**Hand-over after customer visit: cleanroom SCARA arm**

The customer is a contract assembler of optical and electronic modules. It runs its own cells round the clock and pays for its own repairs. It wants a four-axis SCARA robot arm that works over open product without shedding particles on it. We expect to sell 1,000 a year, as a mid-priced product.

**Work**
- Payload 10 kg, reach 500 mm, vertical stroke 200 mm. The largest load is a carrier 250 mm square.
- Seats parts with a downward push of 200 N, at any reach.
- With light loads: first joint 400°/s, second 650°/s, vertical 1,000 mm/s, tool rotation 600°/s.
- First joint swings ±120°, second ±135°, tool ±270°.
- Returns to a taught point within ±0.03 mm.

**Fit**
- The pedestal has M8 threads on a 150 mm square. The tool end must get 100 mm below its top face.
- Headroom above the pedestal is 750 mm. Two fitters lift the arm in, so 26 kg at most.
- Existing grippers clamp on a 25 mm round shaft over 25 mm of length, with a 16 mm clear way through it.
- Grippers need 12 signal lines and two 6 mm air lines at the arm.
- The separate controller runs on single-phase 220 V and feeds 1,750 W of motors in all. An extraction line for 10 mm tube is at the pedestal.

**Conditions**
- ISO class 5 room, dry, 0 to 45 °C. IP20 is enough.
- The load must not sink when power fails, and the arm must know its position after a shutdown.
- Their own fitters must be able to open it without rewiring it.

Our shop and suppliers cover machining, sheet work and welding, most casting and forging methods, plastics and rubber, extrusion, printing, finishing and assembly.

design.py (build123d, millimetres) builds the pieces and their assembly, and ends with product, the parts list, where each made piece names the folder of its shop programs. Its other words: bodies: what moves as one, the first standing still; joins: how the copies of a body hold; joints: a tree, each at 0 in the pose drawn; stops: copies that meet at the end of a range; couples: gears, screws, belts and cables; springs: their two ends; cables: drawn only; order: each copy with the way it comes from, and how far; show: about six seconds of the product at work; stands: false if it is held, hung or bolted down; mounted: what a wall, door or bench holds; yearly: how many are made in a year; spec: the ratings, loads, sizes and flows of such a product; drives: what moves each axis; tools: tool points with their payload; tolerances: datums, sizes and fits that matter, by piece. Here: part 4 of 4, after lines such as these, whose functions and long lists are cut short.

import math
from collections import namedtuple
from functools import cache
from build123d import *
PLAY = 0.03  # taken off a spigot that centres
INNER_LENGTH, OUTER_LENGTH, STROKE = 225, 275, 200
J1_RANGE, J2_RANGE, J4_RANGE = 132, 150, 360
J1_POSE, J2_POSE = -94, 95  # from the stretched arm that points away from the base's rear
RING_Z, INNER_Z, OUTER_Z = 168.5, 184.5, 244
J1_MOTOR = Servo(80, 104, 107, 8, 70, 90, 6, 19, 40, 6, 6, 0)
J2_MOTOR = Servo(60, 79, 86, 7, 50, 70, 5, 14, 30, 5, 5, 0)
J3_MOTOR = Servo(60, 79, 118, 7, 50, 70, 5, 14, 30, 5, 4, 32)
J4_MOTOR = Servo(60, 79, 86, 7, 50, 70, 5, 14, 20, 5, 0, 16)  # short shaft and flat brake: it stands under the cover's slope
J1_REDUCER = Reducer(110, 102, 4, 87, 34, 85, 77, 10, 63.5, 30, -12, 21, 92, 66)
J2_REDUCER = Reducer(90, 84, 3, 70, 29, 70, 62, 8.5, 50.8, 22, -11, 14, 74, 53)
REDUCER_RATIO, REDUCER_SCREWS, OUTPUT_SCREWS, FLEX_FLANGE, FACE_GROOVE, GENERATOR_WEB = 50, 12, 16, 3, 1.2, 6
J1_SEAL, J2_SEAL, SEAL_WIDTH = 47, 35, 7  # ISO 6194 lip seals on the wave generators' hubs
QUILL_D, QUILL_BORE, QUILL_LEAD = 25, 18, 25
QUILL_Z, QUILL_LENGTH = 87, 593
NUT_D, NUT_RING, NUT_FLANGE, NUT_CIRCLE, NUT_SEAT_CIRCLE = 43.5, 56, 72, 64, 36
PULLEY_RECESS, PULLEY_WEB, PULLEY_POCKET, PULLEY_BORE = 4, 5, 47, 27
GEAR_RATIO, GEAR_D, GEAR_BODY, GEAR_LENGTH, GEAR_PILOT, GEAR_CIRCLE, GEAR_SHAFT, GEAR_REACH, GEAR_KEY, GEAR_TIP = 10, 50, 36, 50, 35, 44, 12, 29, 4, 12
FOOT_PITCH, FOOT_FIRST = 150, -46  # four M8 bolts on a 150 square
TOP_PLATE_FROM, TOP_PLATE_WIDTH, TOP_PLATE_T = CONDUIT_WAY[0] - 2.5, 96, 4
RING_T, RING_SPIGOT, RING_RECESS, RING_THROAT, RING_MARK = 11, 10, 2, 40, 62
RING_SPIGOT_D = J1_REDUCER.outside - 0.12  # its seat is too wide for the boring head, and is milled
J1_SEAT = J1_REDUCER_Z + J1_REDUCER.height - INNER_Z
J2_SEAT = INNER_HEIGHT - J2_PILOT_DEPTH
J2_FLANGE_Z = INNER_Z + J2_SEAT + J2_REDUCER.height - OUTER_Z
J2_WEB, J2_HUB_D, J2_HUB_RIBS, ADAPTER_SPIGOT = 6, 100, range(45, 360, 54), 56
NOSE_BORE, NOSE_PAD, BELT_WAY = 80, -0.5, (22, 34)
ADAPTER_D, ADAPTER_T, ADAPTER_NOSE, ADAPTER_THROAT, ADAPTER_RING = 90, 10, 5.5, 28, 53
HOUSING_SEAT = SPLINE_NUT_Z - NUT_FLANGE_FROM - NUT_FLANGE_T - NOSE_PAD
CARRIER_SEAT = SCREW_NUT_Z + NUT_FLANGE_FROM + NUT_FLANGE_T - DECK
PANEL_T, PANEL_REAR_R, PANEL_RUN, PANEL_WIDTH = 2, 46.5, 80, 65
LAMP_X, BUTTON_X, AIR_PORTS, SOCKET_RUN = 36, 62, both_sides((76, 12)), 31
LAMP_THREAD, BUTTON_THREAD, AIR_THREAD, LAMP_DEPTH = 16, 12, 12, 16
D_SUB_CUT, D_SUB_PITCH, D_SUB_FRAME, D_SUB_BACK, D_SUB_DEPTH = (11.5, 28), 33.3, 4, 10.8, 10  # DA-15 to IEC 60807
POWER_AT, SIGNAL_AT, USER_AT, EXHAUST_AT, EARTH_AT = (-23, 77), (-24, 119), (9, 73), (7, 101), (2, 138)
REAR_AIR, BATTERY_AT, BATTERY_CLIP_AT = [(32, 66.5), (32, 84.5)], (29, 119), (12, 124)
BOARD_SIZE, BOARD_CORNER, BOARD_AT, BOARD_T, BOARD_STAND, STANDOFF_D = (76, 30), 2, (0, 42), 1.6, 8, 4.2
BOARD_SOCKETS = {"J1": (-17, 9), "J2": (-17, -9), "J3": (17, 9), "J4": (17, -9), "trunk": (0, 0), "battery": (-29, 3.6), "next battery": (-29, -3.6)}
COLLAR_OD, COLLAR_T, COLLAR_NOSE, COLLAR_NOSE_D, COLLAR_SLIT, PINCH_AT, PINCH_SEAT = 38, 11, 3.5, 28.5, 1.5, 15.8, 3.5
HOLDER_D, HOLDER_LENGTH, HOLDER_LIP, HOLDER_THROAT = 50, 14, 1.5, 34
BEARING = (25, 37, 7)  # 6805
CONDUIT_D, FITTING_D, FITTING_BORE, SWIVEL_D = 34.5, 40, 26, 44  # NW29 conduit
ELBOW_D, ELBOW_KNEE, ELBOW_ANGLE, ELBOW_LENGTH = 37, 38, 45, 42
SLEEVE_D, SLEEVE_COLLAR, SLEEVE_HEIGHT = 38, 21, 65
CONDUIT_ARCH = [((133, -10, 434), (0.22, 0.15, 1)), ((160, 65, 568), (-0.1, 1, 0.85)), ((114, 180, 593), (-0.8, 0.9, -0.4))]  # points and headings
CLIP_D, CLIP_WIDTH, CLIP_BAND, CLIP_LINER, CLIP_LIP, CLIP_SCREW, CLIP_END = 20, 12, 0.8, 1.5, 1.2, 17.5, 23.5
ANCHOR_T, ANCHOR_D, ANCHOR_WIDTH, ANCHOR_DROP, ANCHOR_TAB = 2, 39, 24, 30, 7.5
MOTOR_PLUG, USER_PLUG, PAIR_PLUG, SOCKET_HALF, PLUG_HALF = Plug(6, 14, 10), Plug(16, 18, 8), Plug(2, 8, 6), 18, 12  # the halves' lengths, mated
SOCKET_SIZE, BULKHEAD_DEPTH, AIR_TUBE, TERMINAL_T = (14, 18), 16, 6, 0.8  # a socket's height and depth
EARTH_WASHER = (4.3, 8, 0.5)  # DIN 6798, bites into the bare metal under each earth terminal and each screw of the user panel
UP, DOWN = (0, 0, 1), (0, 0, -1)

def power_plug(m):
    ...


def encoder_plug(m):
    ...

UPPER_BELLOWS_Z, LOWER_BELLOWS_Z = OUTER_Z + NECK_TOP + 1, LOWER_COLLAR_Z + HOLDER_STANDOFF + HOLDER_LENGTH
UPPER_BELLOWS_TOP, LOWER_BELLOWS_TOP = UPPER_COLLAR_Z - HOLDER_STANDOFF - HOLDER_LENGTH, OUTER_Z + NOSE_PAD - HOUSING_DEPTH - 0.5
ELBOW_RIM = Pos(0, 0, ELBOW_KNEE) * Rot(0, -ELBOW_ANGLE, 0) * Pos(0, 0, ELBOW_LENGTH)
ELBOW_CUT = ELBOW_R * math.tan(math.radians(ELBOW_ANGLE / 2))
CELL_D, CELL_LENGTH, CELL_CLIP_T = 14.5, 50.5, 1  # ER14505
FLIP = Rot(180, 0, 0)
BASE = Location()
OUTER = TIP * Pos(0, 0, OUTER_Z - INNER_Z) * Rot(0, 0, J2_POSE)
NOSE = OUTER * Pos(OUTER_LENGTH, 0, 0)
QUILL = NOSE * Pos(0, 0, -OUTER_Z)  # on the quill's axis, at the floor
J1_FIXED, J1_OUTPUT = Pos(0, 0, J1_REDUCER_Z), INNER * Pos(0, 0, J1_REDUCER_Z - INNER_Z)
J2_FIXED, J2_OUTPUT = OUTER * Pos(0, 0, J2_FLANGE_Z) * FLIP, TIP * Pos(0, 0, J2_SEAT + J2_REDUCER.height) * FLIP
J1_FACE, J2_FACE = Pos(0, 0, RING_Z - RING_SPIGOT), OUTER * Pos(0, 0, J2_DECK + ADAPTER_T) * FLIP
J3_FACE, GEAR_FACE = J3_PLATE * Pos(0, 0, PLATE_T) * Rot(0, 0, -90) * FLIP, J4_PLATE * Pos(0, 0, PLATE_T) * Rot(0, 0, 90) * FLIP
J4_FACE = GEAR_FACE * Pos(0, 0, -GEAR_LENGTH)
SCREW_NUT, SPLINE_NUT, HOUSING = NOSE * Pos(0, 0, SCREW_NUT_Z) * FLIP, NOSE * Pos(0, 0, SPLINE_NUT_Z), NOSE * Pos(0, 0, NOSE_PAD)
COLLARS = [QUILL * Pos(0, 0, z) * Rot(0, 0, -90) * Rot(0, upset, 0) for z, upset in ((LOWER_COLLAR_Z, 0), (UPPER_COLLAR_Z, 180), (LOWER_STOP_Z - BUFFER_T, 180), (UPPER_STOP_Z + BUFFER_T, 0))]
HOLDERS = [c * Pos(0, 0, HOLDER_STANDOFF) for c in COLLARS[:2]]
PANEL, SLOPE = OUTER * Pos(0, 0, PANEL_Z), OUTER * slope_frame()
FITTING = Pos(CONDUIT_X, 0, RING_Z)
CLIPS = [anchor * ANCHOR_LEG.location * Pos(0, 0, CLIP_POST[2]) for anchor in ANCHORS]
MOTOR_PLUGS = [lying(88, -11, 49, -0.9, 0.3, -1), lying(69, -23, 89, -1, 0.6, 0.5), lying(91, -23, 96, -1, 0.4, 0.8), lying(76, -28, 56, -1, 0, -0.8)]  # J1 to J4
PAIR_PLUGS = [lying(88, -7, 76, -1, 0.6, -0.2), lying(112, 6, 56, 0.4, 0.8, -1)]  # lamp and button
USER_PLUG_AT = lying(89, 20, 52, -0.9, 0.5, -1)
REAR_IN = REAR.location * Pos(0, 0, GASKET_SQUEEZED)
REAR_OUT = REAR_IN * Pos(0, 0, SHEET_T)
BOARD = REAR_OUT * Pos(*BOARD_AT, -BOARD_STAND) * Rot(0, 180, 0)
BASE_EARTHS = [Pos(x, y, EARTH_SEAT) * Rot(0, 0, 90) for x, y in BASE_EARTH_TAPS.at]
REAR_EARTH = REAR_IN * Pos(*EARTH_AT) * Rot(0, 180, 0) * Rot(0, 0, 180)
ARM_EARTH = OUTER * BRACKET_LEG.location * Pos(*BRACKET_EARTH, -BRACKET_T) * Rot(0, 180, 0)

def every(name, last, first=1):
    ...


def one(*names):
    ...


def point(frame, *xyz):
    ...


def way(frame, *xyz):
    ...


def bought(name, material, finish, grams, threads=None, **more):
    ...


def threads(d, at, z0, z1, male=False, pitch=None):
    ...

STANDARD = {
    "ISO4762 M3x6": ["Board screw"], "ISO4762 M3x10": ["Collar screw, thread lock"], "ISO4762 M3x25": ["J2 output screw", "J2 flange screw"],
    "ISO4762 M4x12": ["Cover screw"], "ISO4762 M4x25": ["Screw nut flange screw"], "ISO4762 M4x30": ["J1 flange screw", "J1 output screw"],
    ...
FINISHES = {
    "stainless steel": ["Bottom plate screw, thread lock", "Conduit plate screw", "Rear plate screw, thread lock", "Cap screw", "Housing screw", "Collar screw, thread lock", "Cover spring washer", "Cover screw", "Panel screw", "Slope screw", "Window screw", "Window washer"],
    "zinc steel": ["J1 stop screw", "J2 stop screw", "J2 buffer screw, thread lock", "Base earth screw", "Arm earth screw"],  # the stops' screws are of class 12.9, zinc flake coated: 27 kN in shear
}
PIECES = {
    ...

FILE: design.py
    "User D-sub socket": bought("D-sub socket DA-15 with sealing frame", "steel", "nickel", 12),
    "D-sub jack post": bought("D-sub jack post UNC 4-40, stud M3x12", "brass C360", "nickel", 1, threads(3, [(0, 0)], 0, -12, True)),
    "Earth terminal": bought("crimp ring terminal M4, 1.5-2.5 mm2", "copper", "tin", 1),
    "Encoder battery": bought("lithium thionyl chloride primary cell ER14505 3.6 V 2.6 Ah, with lead and plug", "steel", "purple plastic", 19),
    "Battery clip": bought("nylon P-clip 14", "PA6", "white plastic", 1.5, flexible=True),
    **{name: {"bought": size, **{"finish": finish for finish, some in FINISHES.items() if name in some}} for size, names in STANDARD.items() for name in names},
}

BODIES = {
    "base": one("Base"),
    "J1 rotor": one("J1 motor rotor", "J1 wave generator", "J1 wave generator screw, thread lock"),
    "inner arm": [*one("Inner arm", "J1 crossed roller inner ring", "J1 circular spline", "J1 output O-ring", "J2 crossed roller inner ring", "J2 circular spline", "J2 output O-ring"),
                  *every("J1 output screw", OUTPUT_SCREWS), *every("J2 output screw", OUTPUT_SCREWS), *every("Grease cap", 2), *every("Arm cap", 2), *every("Cap O-ring", 2), *every("Cap screw", 8), *every("J2 stop screw", 2)],
    "outer arm": [*one("Outer arm", "J2 crossed roller outer ring", "J2 flexspline", "J2 flange O-ring", "J2 motor adapter", "Adapter O-ring", "J2 lip seal", "J2 motor stator", "J2 encoder", "J2 buffer screw, thread lock", "J2 buffer",
                       "J3 motor plate", "J3 motor stator", "J3 brake", "J3 encoder", "J3 belt", "J4 gearhead plate", "J4 gearhead housing", "J4 motor stator", "J4 brake", "J4 encoder", "J4 belt",
                       "Screw nut carrier", "Screw nut bearing", "Spline nut housing", "Spline nut bearing", "Lower bellows", "Upper bellows", "Lower bellows wide cuff", "Wide cuff clamp", "Conduit bracket", "Cover gasket", "Top cover", "User panel", "Window gasket",
                       "User D-sub socket", "Status lamp", "Brake release button", "Conduit swivel socket", "Arm earth screw"),
                  *every("J2 flange screw", 12), *every("J2 motor screw", 4), *every("J3 motor screw", 4), *every("J4 motor screw", 4), *every("Gearhead screw", 4), *every("Plate washer", 8), *every("Plate screw", 8),
                  *every("Carrier screw", 3), *every("Housing screw", 4), *every("Screw nut flange screw", 6), *every("Spline nut flange screw", 6), *every("Bracket screw, thread lock", 2), *every("Cover spring washer", 4), *every("Cover screw", 4), *every("Panel lock washer", 4), *every("Panel screw", 4),
                  *every("Slope screw", 2), *every("Slope washer", 2), *every("Window screw", 2), *every("Window washer", 2), *every("Panel clinch nut", 2), *every("Jack post nut", 2), *every("D-sub jack post", 2), *every("Air union", 4, 3), *every("Lock nut M12", 5, 3), "Lock nut M16-3", "Upper bellows cuff-2", "Cuff clamp-3",
                  "Earth washer-5", "Earth terminal-5", *[f"{name}-2" for name in ("Conduit lock nut", "Harness anchor", "Clip standoff", "Harness clip band", "Harness clip liner", "Clip screw, thread lock")]],
    "J2 rotor": one("J2 motor rotor", "J2 wave generator", "J2 wave generator screw, thread lock"),
    "holders": [*[c for name in ("Bellows holder", "Holder bearing outer ring", "Bore snap ring", "Cuff clamp") for c in every(name, 2)], *one("Lower bellows cuff", "Upper bellows cuff")],
    "quill": ["Quill-1", *every("Clamp collar", 4), *every("Collar screw, thread lock", 4), *every("Quill buffer", 2), *every("Stop circlip", 2), *every("Holder bearing inner ring", 2), *every("Shaft snap ring", 2)],
    "screw nut": [*one("Ball screw nut", "Nut pulley"), *every("Nut pulley screw, thread lock", 4)],
    "spline nut": ["Ball spline nut-1", "Nut pulley-2", *every("Nut pulley screw, thread lock", 8, 5)],
    "J3 rotor": one("J3 motor rotor", "J3 drive pulley", "Pulley end washer", "Pulley end screw, thread lock"),
    "J4 gear output": [*one("J4 gearhead output", "J4 drive pulley"), "Pulley end washer-2", "Pulley end screw, thread lock-2"],
    "J4 rotor": one("J4 motor rotor", "J4 gearhead input"),
    "conduit elbow": one("Conduit swivel elbow"),
    "conduit sleeve": one("Base swivel sleeve"),
}


def hinge(name, carrier, frame, moves=None, **more):
    return {"name": name, "type": "hinge", "on": carrier, "moves": moves or name, "at": point(frame, 0, 0, 0), "axis": UP, **more}


# The ranges are the controller's; the buffers of J1 and J2 meet their stops within about a degree beyond them. The stops hold the drives' peak torque and a slow overrun; the controller brakes a fast move before them.
# It also bars the zone behind the base, where the folded arm would meet the conduit and the sockets; each range is listed whole
JOINTS = [
    hinge("J1", "base", J1_FIXED, "inner arm", range=[-J1_RANGE - J1_POSE, J1_RANGE - J1_POSE]),
    hinge("J2", "inner arm", J2_FIXED, "outer arm", range=[-J2_RANGE - J2_POSE, J2_RANGE - J2_POSE]),
    {"name": "J3", "type": "slide", "on": "outer arm", "moves": "holders", "at": point(NOSE, 0, 0, 0), "axis": UP, "range": [-STROKE, 0]},
    hinge("J4", "holders", HOLDERS[0], "quill", range=[-J4_RANGE, J4_RANGE]),
    hinge("J1 rotor", "base", J1_FACE),
    hinge("J2 rotor", "outer arm", J2_FACE),
    hinge("screw nut", "outer arm", SCREW_NUT),
    hinge("spline nut", "outer arm", SPLINE_NUT),
    hinge("J3 rotor", "outer arm", J3_FACE),
    hinge("J4 gear output", "outer arm", GEAR_FACE),
    hinge("J4 rotor", "outer arm", J4_FACE),
    hinge("conduit elbow", "outer arm", PANEL, slack=True),  # both fittings turn freely with the conduit
    hinge("conduit sleeve", "base", FITTING, slack=True),
]

COUPLES = [
    {"follows": "J1 rotor", "drive": "J1", "ratio": REDUCER_RATIO + 1, "between": one("J1 wave generator", "J1 circular spline"), "unit": True},
    {"follows": "J2 rotor", "drive": "J2", "ratio": -REDUCER_RATIO - 1, "between": one("J2 wave generator", "J2 flexspline"), "unit": True},
    {"follows": "screw nut", "drive": "J3", "ratio": -360 / QUILL_LEAD, "between": one("Ball screw nut", "Quill"), "unit": True},
    {"follows": "J3 rotor", "drive": "screw nut", "between": one("J3 drive pulley", "Nut pulley"), "belt": "J3 belt-1"},
    {"follows": "spline nut", "drive": "J4", "ratio": 1, "between": one("Ball spline nut", "Quill"), "unit": True},
    {"follows": "J4 gear output", "drive": "spline nut", "between": ["J4 drive pulley-1", "Nut pulley-2"], "belt": "J4 belt-1"},
    {"follows": "J4 rotor", "drive": "J4 gear output", "ratio": GEAR_RATIO, "between": one("J4 gearhead input", "J4 gearhead output"), "unit": True},
]

BOOT_ENDS = [("Lower bellows cuff-1", "Cuff clamp-1", "Bellows holder-1"), ("Upper bellows cuff-1", "Cuff clamp-2", "Bellows holder-2"),
             ("Upper bellows cuff-2", "Cuff clamp-3", "Top cover-1"), ("Lower bellows wide cuff-1", "Wide cuff clamp-1", "Spline nut housing-1")]
JOINS = [
    *[["Rear plate-1", clinched, "press"] for clinched in every("Standoff", 4) + every("Clinch stud", 2)],
    *[["User panel-1", clinched, "press"] for clinched in every("Panel clinch nut", 2)],
    [*one("Window gasket", "User panel"), "glue"],
    *[[f"Harness anchor-{k}", f"Clip standoff-{k}", "press"] for k in (1, 2)],
    *[[cap, "Inner arm-1", "press"] for cap in every("Grease cap", 2)],
    *[[f"J1 buffer-{k}", f"J1 stop screw-{k}", "press"] for k in (1, 2)],
    [*one("J2 buffer", "J2 buffer screw, thread lock"), "press"], [*one("J1 lip seal", "J1 ring"), "press"], [*one("J2 lip seal", "J2 motor adapter"), "press"],
    *[[collar, "Quill-1", "clamp"] for collar in every("Clamp collar", 4)],
    *[[buffer, "Quill-1", "press"] for buffer in every("Quill buffer", 2)],
    [*one("Battery clip", "Encoder battery"), "clamp"],
    *[[cuff, other, "clamp"] for cuff, *others in BOOT_ENDS for other in others],
]


def put(copies, side=None, travel=40):
    copies = [copies] if isinstance(copies, str) else copies
    return {"put": copies, **({"from": side, "travel": travel} if side else {})}


def fit(copies, how):
    return {**put(copies), "in_place": how}


def group(name, side, travel, *steps):
    """Built aside, then put in."""
    return [{"group": name, "steps": list(steps)}, put(f"@{name}", side, travel)]


def motor_parts(joint):
    return [f"{name}-1" for name in (f"{joint} motor stator", f"{joint} motor rotor", f"{joint} encoder", f"{joint} brake") if name in PIECES]


def reducer_steps(joint, flange_side, travel):
    """Both O-rings are greased into the reducer's grooves, and go in with it."""
    parts = [f"{joint} {part}-1" for part in ("flexspline", "crossed roller outer ring", "crossed roller inner ring", "circular spline", "wave generator")]
    output_side = [-v for v in flange_side]
    return group(f"{joint} reducer", output_side, travel, put(parts), put(f"{joint} flange O-ring-1", flange_side), put(f"{joint} output O-ring-1", output_side))


def collar_steps(k, side, travel, *backing):
    return [put(f"Clamp collar-{k}", side, travel), *backing, put(f"Collar screw, thread lock-{k}", way(COLLARS[k - 1], 1, 0, 0))]


def stop_steps(k, side, travel):
    """The collar is pushed back against its circlip before it is pinched."""
    return [put(f"Quill buffer-{k}", side, travel), *collar_steps(k + 2, side, travel, fit(f"Stop circlip-{k}", "opened"))]


def pulley_steps(joint, k):
    return [put(f"{joint} drive pulley-1", DOWN), put(f"Pulley end washer-{k}", DOWN), put(f"Pulley end screw, thread lock-{k}", DOWN)]


def belt_steps(joint, first):
    """With the nose open, the belt is dropped over the quill and round the loose drive; then the plate is drawn back and tightened."""
    return [fit(f"{joint} belt-1", "threaded"), put(every("Plate washer", first + 3, first), UP, 60), put(every("Plate screw", first + 3, first), UP, 70)]


def anchor_steps(k):
    return [*group(f"anchor {k}", DOWN, 160, put(f"Harness anchor-{k}"), put(f"Clip standoff-{k}", way(CLIPS[k - 1], *DOWN))), put(f"Conduit lock nut-{k}", DOWN)]


def clip_steps(k, side, travel):
    """The clip is sprung open round the laid harness, and its screw draws it shut."""
    return [put([f"Harness clip band-{k}", f"Harness clip liner-{k}"], side, travel), put(f"Clip screw, thread lock-{k}", way(CLIPS[k - 1], *UP))]


def earth_steps(path, *copies):
    return [{**put([f"Earth {part}-{k}" for k in copies]), "path": path} for part in ("washer", "terminal")]


def holder_steps(k, side):
    inward = [-v for v in side]
    return [fit(f"Shaft snap ring-{k}", "opened"),
            *group(f"holder {k}", side, 70, put(f"Bellows holder-{k}"), put([f"Holder bearing inner ring-{k}", f"Holder bearing outer ring-{k}"], inward), fit(f"Bore snap ring-{k}", "opened")),
            *collar_steps(k, side, 60)]


OUT, IN, OFF_SLOPE, UNDER_SLOPE = (1, 0, 0), (-1, 0, 0), way(SLOPE, 0, 0, 1), way(SLOPE, 0, 0, -1)
PLUG_ORDER = [("Motor", 2), ("Motor", 4), ("Motor", 1), ("Panel", 1), ("User", 1), ("Motor", 3), ("Panel", 2)]  # the deepest first
ORDER = [
    put("Base-1"), *earth_steps([[0, 0, 15], [60, 0, 0]], 1, 2, 3), put(every("Base earth screw", 3), UP, 170),
    *group("J1 drive", UP, 140,
           put("J1 ring-1"), put("J1 lip seal-1", UP), put(motor_parts("J1"), DOWN, 60), put(every("J1 motor screw", 4), DOWN, 130),
           *reducer_steps("J1", DOWN, 50), put(every("J1 flange screw", 12), UP, 50), put("J1 wave generator screw, thread lock-1", UP)),
    put(every("J1 ring screw", 8), UP, 60),
    {"group": "conduit plate", "steps": [put("Conduit plate-1"), put(one("Base swivel socket", "Base swivel sleeve"), UP), *anchor_steps(1)]},
    {**put("@conduit plate"), "path": [[0, 0, 9], [3.5, 0, 0], [0, 0, 50]]},  # the anchor's tab steps sideways through the opening
    put(every("Conduit plate screw", 4), UP),
    put(every("J1 stop screw", 2), UP, 70), put(every("J1 buffer", 2), UP, 70),
    put("Inner arm-1", UP, 70), put(every("J1 output screw", OUTPUT_SCREWS), UP, 60), put("Grease cap-1", UP), put(every("J2 stop screw", 2), UP),
    *group("outer arm", UP, 40,
           put("Outer arm-1"),
           *group("J2 adapter", UP, 80, put("J2 motor adapter-1"), put("J2 lip seal-1", UP), fit("Adapter O-ring-1", "opened")),
           *reducer_steps("J2", UP, 50), put(every("J2 flange screw", 12), UP, 80),
           put(motor_parts("J2"), UP, 90), put(every("J2 motor screw", 4), UP, 110), put("J2 wave generator screw, thread lock-1", DOWN), put("J2 buffer screw, thread lock-1", DOWN), put("J2 buffer-1", DOWN),
           # The nuts come on transfer sleeves, take their pulleys on the bench, and are run from the sleeves onto the quill. From then on the unit stays whole, for a change of belts too.
           *group("ball screw spline", DOWN, 460,
                  put("Spline nut housing-1"), put(one("Ball spline nut", "Spline nut bearing"), UP, 90), put(every("Spline nut flange screw", 6), UP),
                  put("Nut pulley-2", UP), put(every("Nut pulley screw, thread lock", 8, 5), UP), put("Quill-1", DOWN, 520),
                  *group("screw nut", UP, 430, put(one("Ball screw nut", "Screw nut bearing")), put("Nut pulley-1", DOWN), put(every("Nut pulley screw, thread lock", 4), DOWN))),
           put(every("Housing screw", 4), DOWN, 80),
           *group("J4 drive", UP, 100,
                  put("J4 gearhead plate-1"), put(one("J4 gearhead housing", "J4 gearhead output", "J4 gearhead input"), UP, 50), put(every("Gearhead screw", 4), DOWN),
                  *pulley_steps("J4", 2), put(motor_parts("J4"), UP, 50), put(every("J4 motor screw", 4), UP, 110)),
           *belt_steps("J4", 5),
           *group("J3 drive", UP, 70, put("J3 motor plate-1"), put(motor_parts("J3"), UP, 50), put(every("J3 motor screw", 4), UP, 140), *pulley_steps("J3", 1)),
           *belt_steps("J3", 1),
           put("Screw nut carrier-1", UP, 400), put(every("Screw nut flange screw", 6), UP, 70), put(every("Carrier screw", 3), UP, 70),
           *stop_steps(1, DOWN, 110), *stop_steps(2, UP, 160),
           *group("lower bellows", DOWN, 130, put(one("Lower bellows", "Lower bellows cuff", "Lower bellows wide cuff")), put("Cuff clamp-1", DOWN, 20), put("Wide cuff clamp-1", UP, 20)),
           *holder_steps(1, DOWN)),
    put(every("J2 output screw", OUTPUT_SCREWS), DOWN, 70), put("Grease cap-2", DOWN, 50),
    *[step for k, side in ((1, UP), (2, DOWN)) for step in (*group(f"cap {k}", side, 20, put(f"Arm cap-{k}"), fit(f"Cap O-ring-{k}", "opened")), put(every("Cap screw", 4 * k, 4 * k - 3), side))],
    {"group": "bracket", "steps": [  # built and tested aside with the harness, whose plugs are mated before the cover goes on
        put("Conduit bracket-1"),
        *group("user panel", UP, 40,
               put("User panel-1"), put(every("Panel clinch nut", 2), UNDER_SLOPE, 20), put([*one("Status lamp", "Brake release button"), *every("Air union", 4, 3)], UP),
               put(["Lock nut M16-3", *every("Lock nut M12", 5, 3)], DOWN), put("User D-sub socket-1", OFF_SLOPE), put(every("D-sub jack post", 2), OFF_SLOPE), put(every("Jack post nut", 2), UNDER_SLOPE, 20),
               put("Window gasket-1", UP)),
        put(every("Panel lock washer", 4), UP), put(every("Panel screw", 4), UP), put(one("Conduit swivel socket", "Conduit swivel elbow"), UP), *anchor_steps(2), *clip_steps(2, DOWN, 160), *earth_steps([[20 * v for v in way(ARM_EARTH, *UP)]], 5), put("Arm earth screw-1", way(ARM_EARTH, *UP), 20)]},
    {**put("@bracket"), "path": [[11 * v for v in way(OUTER, 1, 0, 0)], [0, 0, 160]]},  # its foot slides in under the J2 motor's plugs
    put(every("Bracket screw, thread lock", 2), UP, 170), put("Cover gasket-1", UP, 380),
    # The cover goes on and comes off alone, with no plug pulled: it steps back to pass the elbow, and slides along the conduit
    {**put("Top cover-1"), "path": [[0, 0, 25], [8 * v for v in way(OUTER, -1, 0, 0)], [0, 0, 70], [8 * v for v in way(OUTER, 1, 0, 0)], [0, 0, 290]]},
    put(every("Cover spring washer", 4), UP, 150), put(every("Cover screw", 4), UP, 150), put(every("Slope washer", 2), OFF_SLOPE), put(every("Slope screw", 2), OFF_SLOPE),
    put(every("Window washer", 2), UP, 90), put(every("Window screw", 2), UP, 90),
    *group("upper bellows", UP, 290, put(["Upper bellows-1", *every("Upper bellows cuff", 2)]), put("Cuff clamp-2", UP, 20), put("Cuff clamp-3", DOWN, 20)),
    *holder_steps(2, UP),
    # The harness's free end goes down through the base's fitting, one plug after the other, the largest first, and the conduit is latched in. Only then is the clip closed, through the rear opening
    *clip_steps(1, OUT, 60),
    *[put([f"{lead} lead socket-{k}", f"{lead} lead plug-{k}"], OUT, 100) for lead, k in PLUG_ORDER],
    put("Rear gasket-1", OUT), put(every("Rear shim", 6), OUT),
    *group("rear plate", OUT, 50,
           put("Rear plate-1"), put(every("Standoff", 4) + every("Clinch stud", 2), OUT), put([*one("Power socket", "Encoder socket", "User socket", "Exhaust union"), *every("Air union", 2)], OUT),
           put([*one("Power socket nut", "Encoder socket nut"), *every("Lock nut M16", 2), *every("Lock nut M12", 2)], IN), put("Encoder board-1", IN), put(every("Board screw", 4), IN),
           *group("battery", IN, 40, put("Encoder battery-1"), fit("Battery clip-1", "opened")), *earth_steps([[-40, 0, 0]], 4), put(every("Stud nut", 2), IN)),
    put(every("Rear plate screw, thread lock", 6), OUT),
    put("Bottom gasket-1", DOWN, 20), put("Bottom plate-1", DOWN, 20), put(every("Bottom plate screw, thread lock", 4), DOWN, 20),
]


def drawing(face, *fits):
    """The face that the piece seats on, and its fits as (diameter, z, class, x); the first fit is the second datum."""
    features = [{"at": [x + d / 2, 0, z] if not x else [x, d / 2, z], "size": size, "position": 0.04, "ra": 1.6} for d, z, size, x in [(*fit, 0)[:4] for fit in fits]]
    return {"general": "ISO 2768-mK", "datums": [face, features[0]["at"]], "features": features}


TOLERANCES = {
    "Base": drawing([-60, 10, RING_Z], (J1_REDUCER.outside, RING_Z - 5, "H8")),
    "J1 ring": drawing([60, 0, 0], (RING_SPIGOT_D, -5, "h8"), (J1_REDUCER.outside, RING_T - 1, "H7"), (J1_MOTOR.pilot, 2 - RING_SPIGOT, "H7"), (J1_SEAL, 5, "H8")),
    "Inner arm": drawing([31, 0, J1_SEAT], (J1_REDUCER.spline, J1_SEAT - 2, "H7"), (J2_REDUCER.spline, J2_SEAT + 3, "H7", INNER_LENGTH)),
    "Outer arm": drawing([35, 0, J2_FLANGE_Z], (J2_REDUCER.outside, J2_FLANGE_Z - 4, "H7"), (ADAPTER_SPIGOT, J2_FLANGE_Z + 3, "H7"), (NOSE_BORE, 2, "H7", OUTER_LENGTH)),
    "J2 motor adapter": drawing([35, 0, 0], (ADAPTER_SPIGOT - PLAY, -0.8, "h7"), (J2_MOTOR.pilot, ADAPTER_T - 2, "H7"), (J2_SEAL, 3, "H8")),
    "Screw nut carrier": drawing([45, 15, 0], (NUT_RING, CARRIER_SEAT + 5, "H7")),
    "Spline nut housing": drawing([0, 41.5, 0], (NOSE_BORE - PLAY, 1, "h7"), (NUT_RING, HOUSING_SEAT - 5, "H7")),
    "Nut pulley": drawing([15, 0, PULLEY_RECESS], (NUT_D, 2, "H7")),
    "Bellows holder": drawing([17.7, 0, HOLDER_LIP], (BEARING[1], 5, "H7")),
    "Clamp collar": drawing([13.5, 0, COLLAR_T + COLLAR_NOSE], (QUILL_D, 5, "H7")),
}

OUTWARD = PANEL * ELBOW_RIM
LOOP = [("conduit sleeve", FITTING * Pos(0, 0, SLEEVE_HEIGHT - 19)), ("conduit sleeve", FITTING * Pos(0, 0, SLEEVE_HEIGHT + 25)),  # the conduit's centre line: z runs along it
        *[("inner arm", Plane(at, z_dir=along).location) for at, along in CONDUIT_ARCH],
        ("conduit elbow", OUTWARD * Pos(0, 0, 5) * FLIP), ("conduit elbow", OUTWARD * Pos(0, 0, -19) * FLIP)]
THROUGH_CLIP = ANCHOR_DROP + CLIP_WIDTH / 2 + CLIP_LIP


def via(body, frame, at, along):
    return [body, point(frame, *at), way(frame, *along)]


def in_base(*places):
    """Each place is x, y, z and a heading."""
    return [via("base", BASE, p[:3], p[3:]) for p in places]


def in_arm(*places):
    return [via("outer arm", OUTER, p[:3], p[3:]) for p in places]


def cable(d, finish, *through):
    return {"d": d, "finish": finish, "through": list(through)}


def harness(d, finish, lay, below, above):
    """From its way in the base, through the clips and the conduit at that place in the bundle, to its way in the outer arm."""
    aside, before, loop = Vector(point(OUTWARD, *lay, 0)) - OUTWARD.position, Vector(way(OUTWARD, *DOWN)), []
    for body, frame in LOOP[::-1]:  # the bundle bends without twisting
        along = Vector(way(frame, *UP))
        aside, before = aside - (before + along) * (aside.dot(along) / (1 + before.dot(along))), along
        loop.insert(0, via(body, Pos(aside), frame.position, along))
    rise = via("base", FITTING, (aside.X, aside.Y, -TOP_PLATE_T - THROUGH_CLIP), UP)
    bend = [via("conduit elbow", OUTWARD, (*lay, ELBOW_CUT - ELBOW_LENGTH), DOWN), *[via("outer arm", PANEL, (*lay, z), DOWN) for z in (ELBOW_KNEE - ELBOW_CUT, -PANEL_T - THROUGH_CLIP)]]
    return cable(d, finish, *below, rise, *loop, *bend, *above)


def from_socket(at, dx=0, dy=0, depth=SOCKET_SIZE[1]):
    return via("base", REAR_OUT, (at[0] + dx, at[1] + dy, -depth), DOWN)


def pigtail(d, finish, start, inline):
    """The short lead from a socket of the rear plate to its inline plug."""
    return cable(d, finish, start, via("base", inline, (0, 0, -SOCKET_HALF), UP))


def from_plug(inline):
    return via("base", inline, (0, 0, PLUG_HALF), UP)


def on_board(socket, along=UP):
    return via("base", BOARD, (*BOARD_SOCKETS[socket], BOARD_T), along)


def plug(body, face, centre, side, half):
    """Into a motor's plug, on that side of it."""
    return via(body, face, centre + Vector(side) * half, -Vector(side))


def terminal(frame, outward, body="base"):
    return via(body, frame, (0, 15, EARTH_WASHER[2] + 2.2), (0, outward, 0))


POWER, SIGNAL, EARTH = "orange rubber", "black rubber", "#9acd32 plastic"
# Electrics. The controller's cabinet holds the mains fuses, the four drivers with their current limits, and the stop circuit. A stop of category 1 brakes the axes to rest, then takes their torque off and drops
# both brakes; if the supply fails, the drivers short the windings.
#   Motor rail, 220 V three-phase from each driver, by the power socket and an inline plug: J1 4.2 A (13 A peak), J2 and J3 2.8 A (8.5 A), J4 1.7 A (5 A), on 3 x 0.75 mm2 and an earth core to the motor's frame.
#   24 V, 0.8 A from the controller's brake output, by the power socket: the J3 and J4 brakes, on a pair in each motor cable. The lamp's pair and the input of the button that releases both brakes share that socket.
#   5 V, 0.6 A from the drivers, by the encoder socket and the trunk to the encoder board and its fuse: four absolute encoders, each on its own RS-485 pair and cable.
#   3.6 V, 0.2 mA from the cell, by the board's diode and resistor: the encoders' turn counters while the supply is off. The next cell goes into the board's second socket before the old one is pulled.
#   Earth, 2.5 mm2, each lead under a screw of its own: from the power socket to the base's floor, and from the floor to the rear plate's stud and to the conduit bracket, whose screws bond the outer arm and the user panel.
#   User lines: 15 cores of 1 A from the user socket, by an inline plug, to the D-sub, and two 6 mm air tubes. The exhaust union draws the arm's air out through the conduit and the base.
# The leads lie in loops, so that the rear plate comes 50 mm off and the inline plugs can be drawn out of the opening
CABLES = [
    cable(CONDUIT_D, "black plastic", *[via(body, frame, (0, 0, 0), UP) for body, frame in LOOP]),
    pigtail(6.5, POWER, from_socket(POWER_AT, 6, -6), MOTOR_PLUGS[0]),
    pigtail(5.5, POWER, from_socket(POWER_AT, -7, -5), MOTOR_PLUGS[1]),
    pigtail(6, POWER, from_socket(POWER_AT, -8, 3), MOTOR_PLUGS[2]),
    pigtail(6, POWER, from_socket(POWER_AT, 3, 1), MOTOR_PLUGS[3]),
    pigtail(2.5, "grey plastic", from_socket(POWER_AT, -3, 9), PAIR_PLUGS[0]),
    pigtail(2.5, "grey plastic", from_socket(POWER_AT, 4, 9), PAIR_PLUGS[1]),
    pigtail(6, "grey rubber", from_socket(USER_AT), USER_PLUG_AT),

    cable(6.5, POWER, from_plug(MOTOR_PLUGS[0]), *in_base((54, 33, 22, -0.5, 1, 0.5), (44, 47, 54, 0, -0.2, 1)), plug("base", J1_FACE, power_plug(J1_MOTOR), (0, 1, 0), 8)),
    cable(4.5, SIGNAL, on_board("J1"), *in_base((97, 18, 96, -0.5, -0.7, 1), (66, -38, 101, -0.5, -0.5, -1)), plug("base", J1_FACE, encoder_plug(J1_MOTOR), (0, -1, 0), 7)),
    cable(6, SIGNAL, on_board("trunk"), *in_base((82, -44, 65, -0.2, -0.3, 1)), via("base", REAR_OUT, (*SIGNAL_AT, -SOCKET_SIZE[1]), UP)),
    cable(2, "red plastic", via("base", REAR_IN, (BATTERY_AT[0], BATTERY_AT[1] - CELL_LENGTH / 2, -CELL_D / 2 - CELL_CLIP_T), (1, -0.4, -0.4)), *in_base((120, 43, 84, -0.4, 0.2, -1)), on_board("battery", DOWN)),
    cable(3, EARTH, from_socket(POWER_AT, -1, -10), *in_base((74, -46, 44, -0.9, 0.6, -1)), terminal(BASE_EARTHS[0], -1)),
    cable(3, EARTH, terminal(BASE_EARTHS[1], 1), *in_base((86, -39, 50, 1, -0.7, 0.7), (112, -35, 90, 0.5, 0.3, 1)), terminal(REAR_EARTH, -1)),
    harness(3, EARTH, (-8.4, 1.3), [terminal(BASE_EARTHS[2], 1), *in_base((80, 26, 88, 1, 0.1, 1))],
            [*in_arm((-7, 20, 145, 0.5, 1, 0)), terminal(ARM_EARTH, -1, "outer arm")]),
    harness(5.5, POWER, (-4.8, -1.2), [from_plug(MOTOR_PLUGS[1]), *in_base((48, 4, 98, 0, 1, -0.1), (85, 37, 83, 1, -0.1, 0.1))],
            [*in_arm((24, -6, 117, 0.9, -0.1, -1)), plug("outer arm", J2_FACE, power_plug(J2_MOTOR), DOWN, 8)]),
    harness(4.5, SIGNAL, (-0.3, 2.6), [on_board("J2"), *in_base((91, 4, 58, -0.3, 0, 1))],
            [plug("outer arm", J2_FACE, encoder_plug(J2_MOTOR), DOWN, 6)]),
    harness(6, POWER, (-2.5, -6.5), [from_plug(MOTOR_PLUGS[2]), *in_base((50, 23, 97, 0.1, 1, -0.9), (72, 34, 70, 1, -0.3, -0.5))],
            [*in_arm((12, -25, 129, 1, -0.8, -1)), plug("outer arm", J3_FACE, power_plug(J3_MOTOR), (0, 1, 0), 8)]),
    harness(4.5, SIGNAL, (0.2, -1.9), [on_board("J3"), *in_base((106, -5, 52, -1, 1, 0.7))],
            [*in_arm((22, -18, 133, 0.8, -1, -0.1)), plug("outer arm", J3_FACE, encoder_plug(J3_MOTOR), (0, 1, 0), 7)]),
    harness(6, POWER, (-5.2, 4.6), [from_plug(MOTOR_PLUGS[3]), *in_base((50, -18, 38, -0.7, 1, -0.3), (45, 2, 38, 0.1, 1, 0.3))],
            [*in_arm((46, 33, 119, 1, 0.6, -0.1)), plug("outer arm", J4_FACE, power_plug(J4_MOTOR), (0, -1, 0), 8)]),
    harness(4.5, SIGNAL, (-0.9, 7.7), [on_board("J4"), *in_base((85, 4, 59, -0.2, 0.1, 1))],
            [*in_arm((25, 32, 136, 1, 0.4, 0)), plug("outer arm", J4_FACE, encoder_plug(J4_MOTOR), (0, -1, 0), 7)]),
    harness(6, "grey rubber", (5.4, -0.2), [from_plug(USER_PLUG_AT), *in_base((22, -8, 22, -0.2, -1, 0.5), (101, -9, 95, 0.7, 0.7, 1))],
            [*in_arm((17, -3, 141, 1, -0.2, -0.6), (77, -4, 175, 0.8, 0.2, 1)), via("outer arm", SLOPE, (SOCKET_RUN - D_SUB_BACK / 2, 0, 3 - D_SUB_DEPTH), (1, 0, 0))]),
    harness(AIR_TUBE, "blue plastic", (4.1, 5.7), [from_socket(REAR_AIR[0], depth=BULKHEAD_DEPTH), *in_base((40, 7, 37, -0.3, -1, -0.1), (38, -9, 41, 0.1, -1, 0.6))],
            [*in_arm((47, 38, 125, 1, 0.1, 0.2)), via("outer arm", PANEL, (*AIR_PORTS[0], -BULKHEAD_DEPTH), UP)]),
    harness(AIR_TUBE, "blue plastic", (3.6, -6.0), [from_socket(REAR_AIR[1], depth=BULKHEAD_DEPTH), *in_base((82, 34, 37, -0.1, -0.7, -1), (111, -43, 63, 0.3, -0.2, 1))],
            [*in_arm((40, -37, 126, 1, -0.3, 0.2)), via("outer arm", PANEL, (*AIR_PORTS[1], -BULKHEAD_DEPTH), UP)]),
    harness(2.5, "grey plastic", (8.1, 3.2), [from_plug(PAIR_PLUGS[0]), *in_base((59, -2, 85, -0.3, -0.7, 1))],
            [*in_arm((18, 2, 150, 1, -0.1, -0.2)), via("outer arm", PANEL, (LAMP_X, 0, -LAMP_DEPTH), UP)]),
    harness(2.5, "grey plastic", (7.8, -3.8), [from_plug(PAIR_PLUGS[1]), *in_base((106, 16, 26, -1, -0.7, -0.5))],
            [*in_arm((40, -2, 152, 1, 0.1, 0.5)), via("outer arm", PANEL, (BUTTON_X, 0, -LAMP_DEPTH), UP)]),
]

product = {
    "name": "Cleanroom SCARA robot arm, 10 kg, 500 mm",
    "yearly": 1000,
    "pieces": PIECES,
    "bodies": BODIES,
    "joins": JOINS,
    "joints": JOINTS,
    "couples": COUPLES,
    "stops": [{"joint": "J3", "at": 0, "between": ["Quill buffer-1", "Ball spline nut-1"]}, {"joint": "J3", "at": -STROKE, "between": ["Quill buffer-2", "Screw nut carrier-1"]}],
    "springs": [{"copy": "Upper bellows-1", "from": ["outer arm", point(QUILL, 0, 0, UPPER_BELLOWS_Z)], "to": ["holders", point(QUILL, 0, 0, UPPER_BELLOWS_TOP)]},
                {"copy": "Lower bellows-1", "from": ["outer arm", point(QUILL, 0, 0, LOWER_BELLOWS_TOP)], "to": ["holders", point(QUILL, 0, 0, LOWER_BELLOWS_Z)]}],
    # J1, J2 and J4 are rated as their gearing is. The J2 motor turns 6120 of its 6500 rpm. Each speed is that axis's most: with a heavy payload, or J1 and J2 together, the controller slows the move to stay within the peak torques.
    # The load could screw the quill down by turning either nut, so both have a brake: the J4 brake holds 13 N m at the quill, against the 0.45 of the payload
    "drives": [
        {"joint": "J1", "by": one("J1 motor stator", "J1 motor rotor"), "rated": 39, "peak": 98, "speed": 450},
        {"joint": "J2", "by": one("J2 motor stator", "J2 motor rotor"), "rated": 25, "peak": 56, "speed": 720},
        {"joint": "J3", "by": one("J3 motor stator", "J3 motor rotor"), "rated": 300, "peak": 900, "speed": 1120, "brake": True, "with": "J4"},
        {"joint": "J4", "by": one("J4 motor stator", "J4 motor rotor"), "rated": 8, "peak": 16, "speed": 684, "brake": True},
    ],
    "tools": [{"on": "Quill-1", "at": point(QUILL, 0, 0, QUILL_Z), "payload_kg": 10}],
    "cables": CABLES,
    "order": ORDER,
    "show": [
        {"move": {"J1": 25, "J2": -35, "J4": 90, "conduit elbow": 20, "conduit sleeve": 20}, "seconds": 0.8}, {"move": {"J3": -80}, "seconds": 0.5}, {"move": {"J3": 0}, "seconds": 0.5},
        {"move": {"J1": 135, "J2": -55, "J4": -180, "conduit elbow": 10, "conduit sleeve": 95}, "seconds": 1.4}, {"move": {"J3": -80}, "seconds": 0.5}, {"move": {"J4": -90}, "seconds": 0.4}, {"move": {"J3": 0}, "seconds": 0.5},
        {"move": {"J1": 0, "J2": 0, "J4": 0, "conduit elbow": 0, "conduit sleeve": 0}, "seconds": 1.4},
    ],
    "stands": False,  # bolted to a pedestal: at full stroke the quill reaches 113 below the foot
    "mounted": ["Base-1"],
    "tolerances": TOLERANCES,
    # watts: the sum of the four motors, which the controller feeds
    "spec": {"grams": 23000, "volts": 220, "ip": 20, "celsius": [0, 45], "watts": 1750, "mates": [["Base-1", f"holes {FOOT_PITCH}"]],
             "loads": [{"on": "Quill-1", "newtons": 200, "way": UP, "at": point(QUILL, 0, 0, QUILL_Z)}]},
}
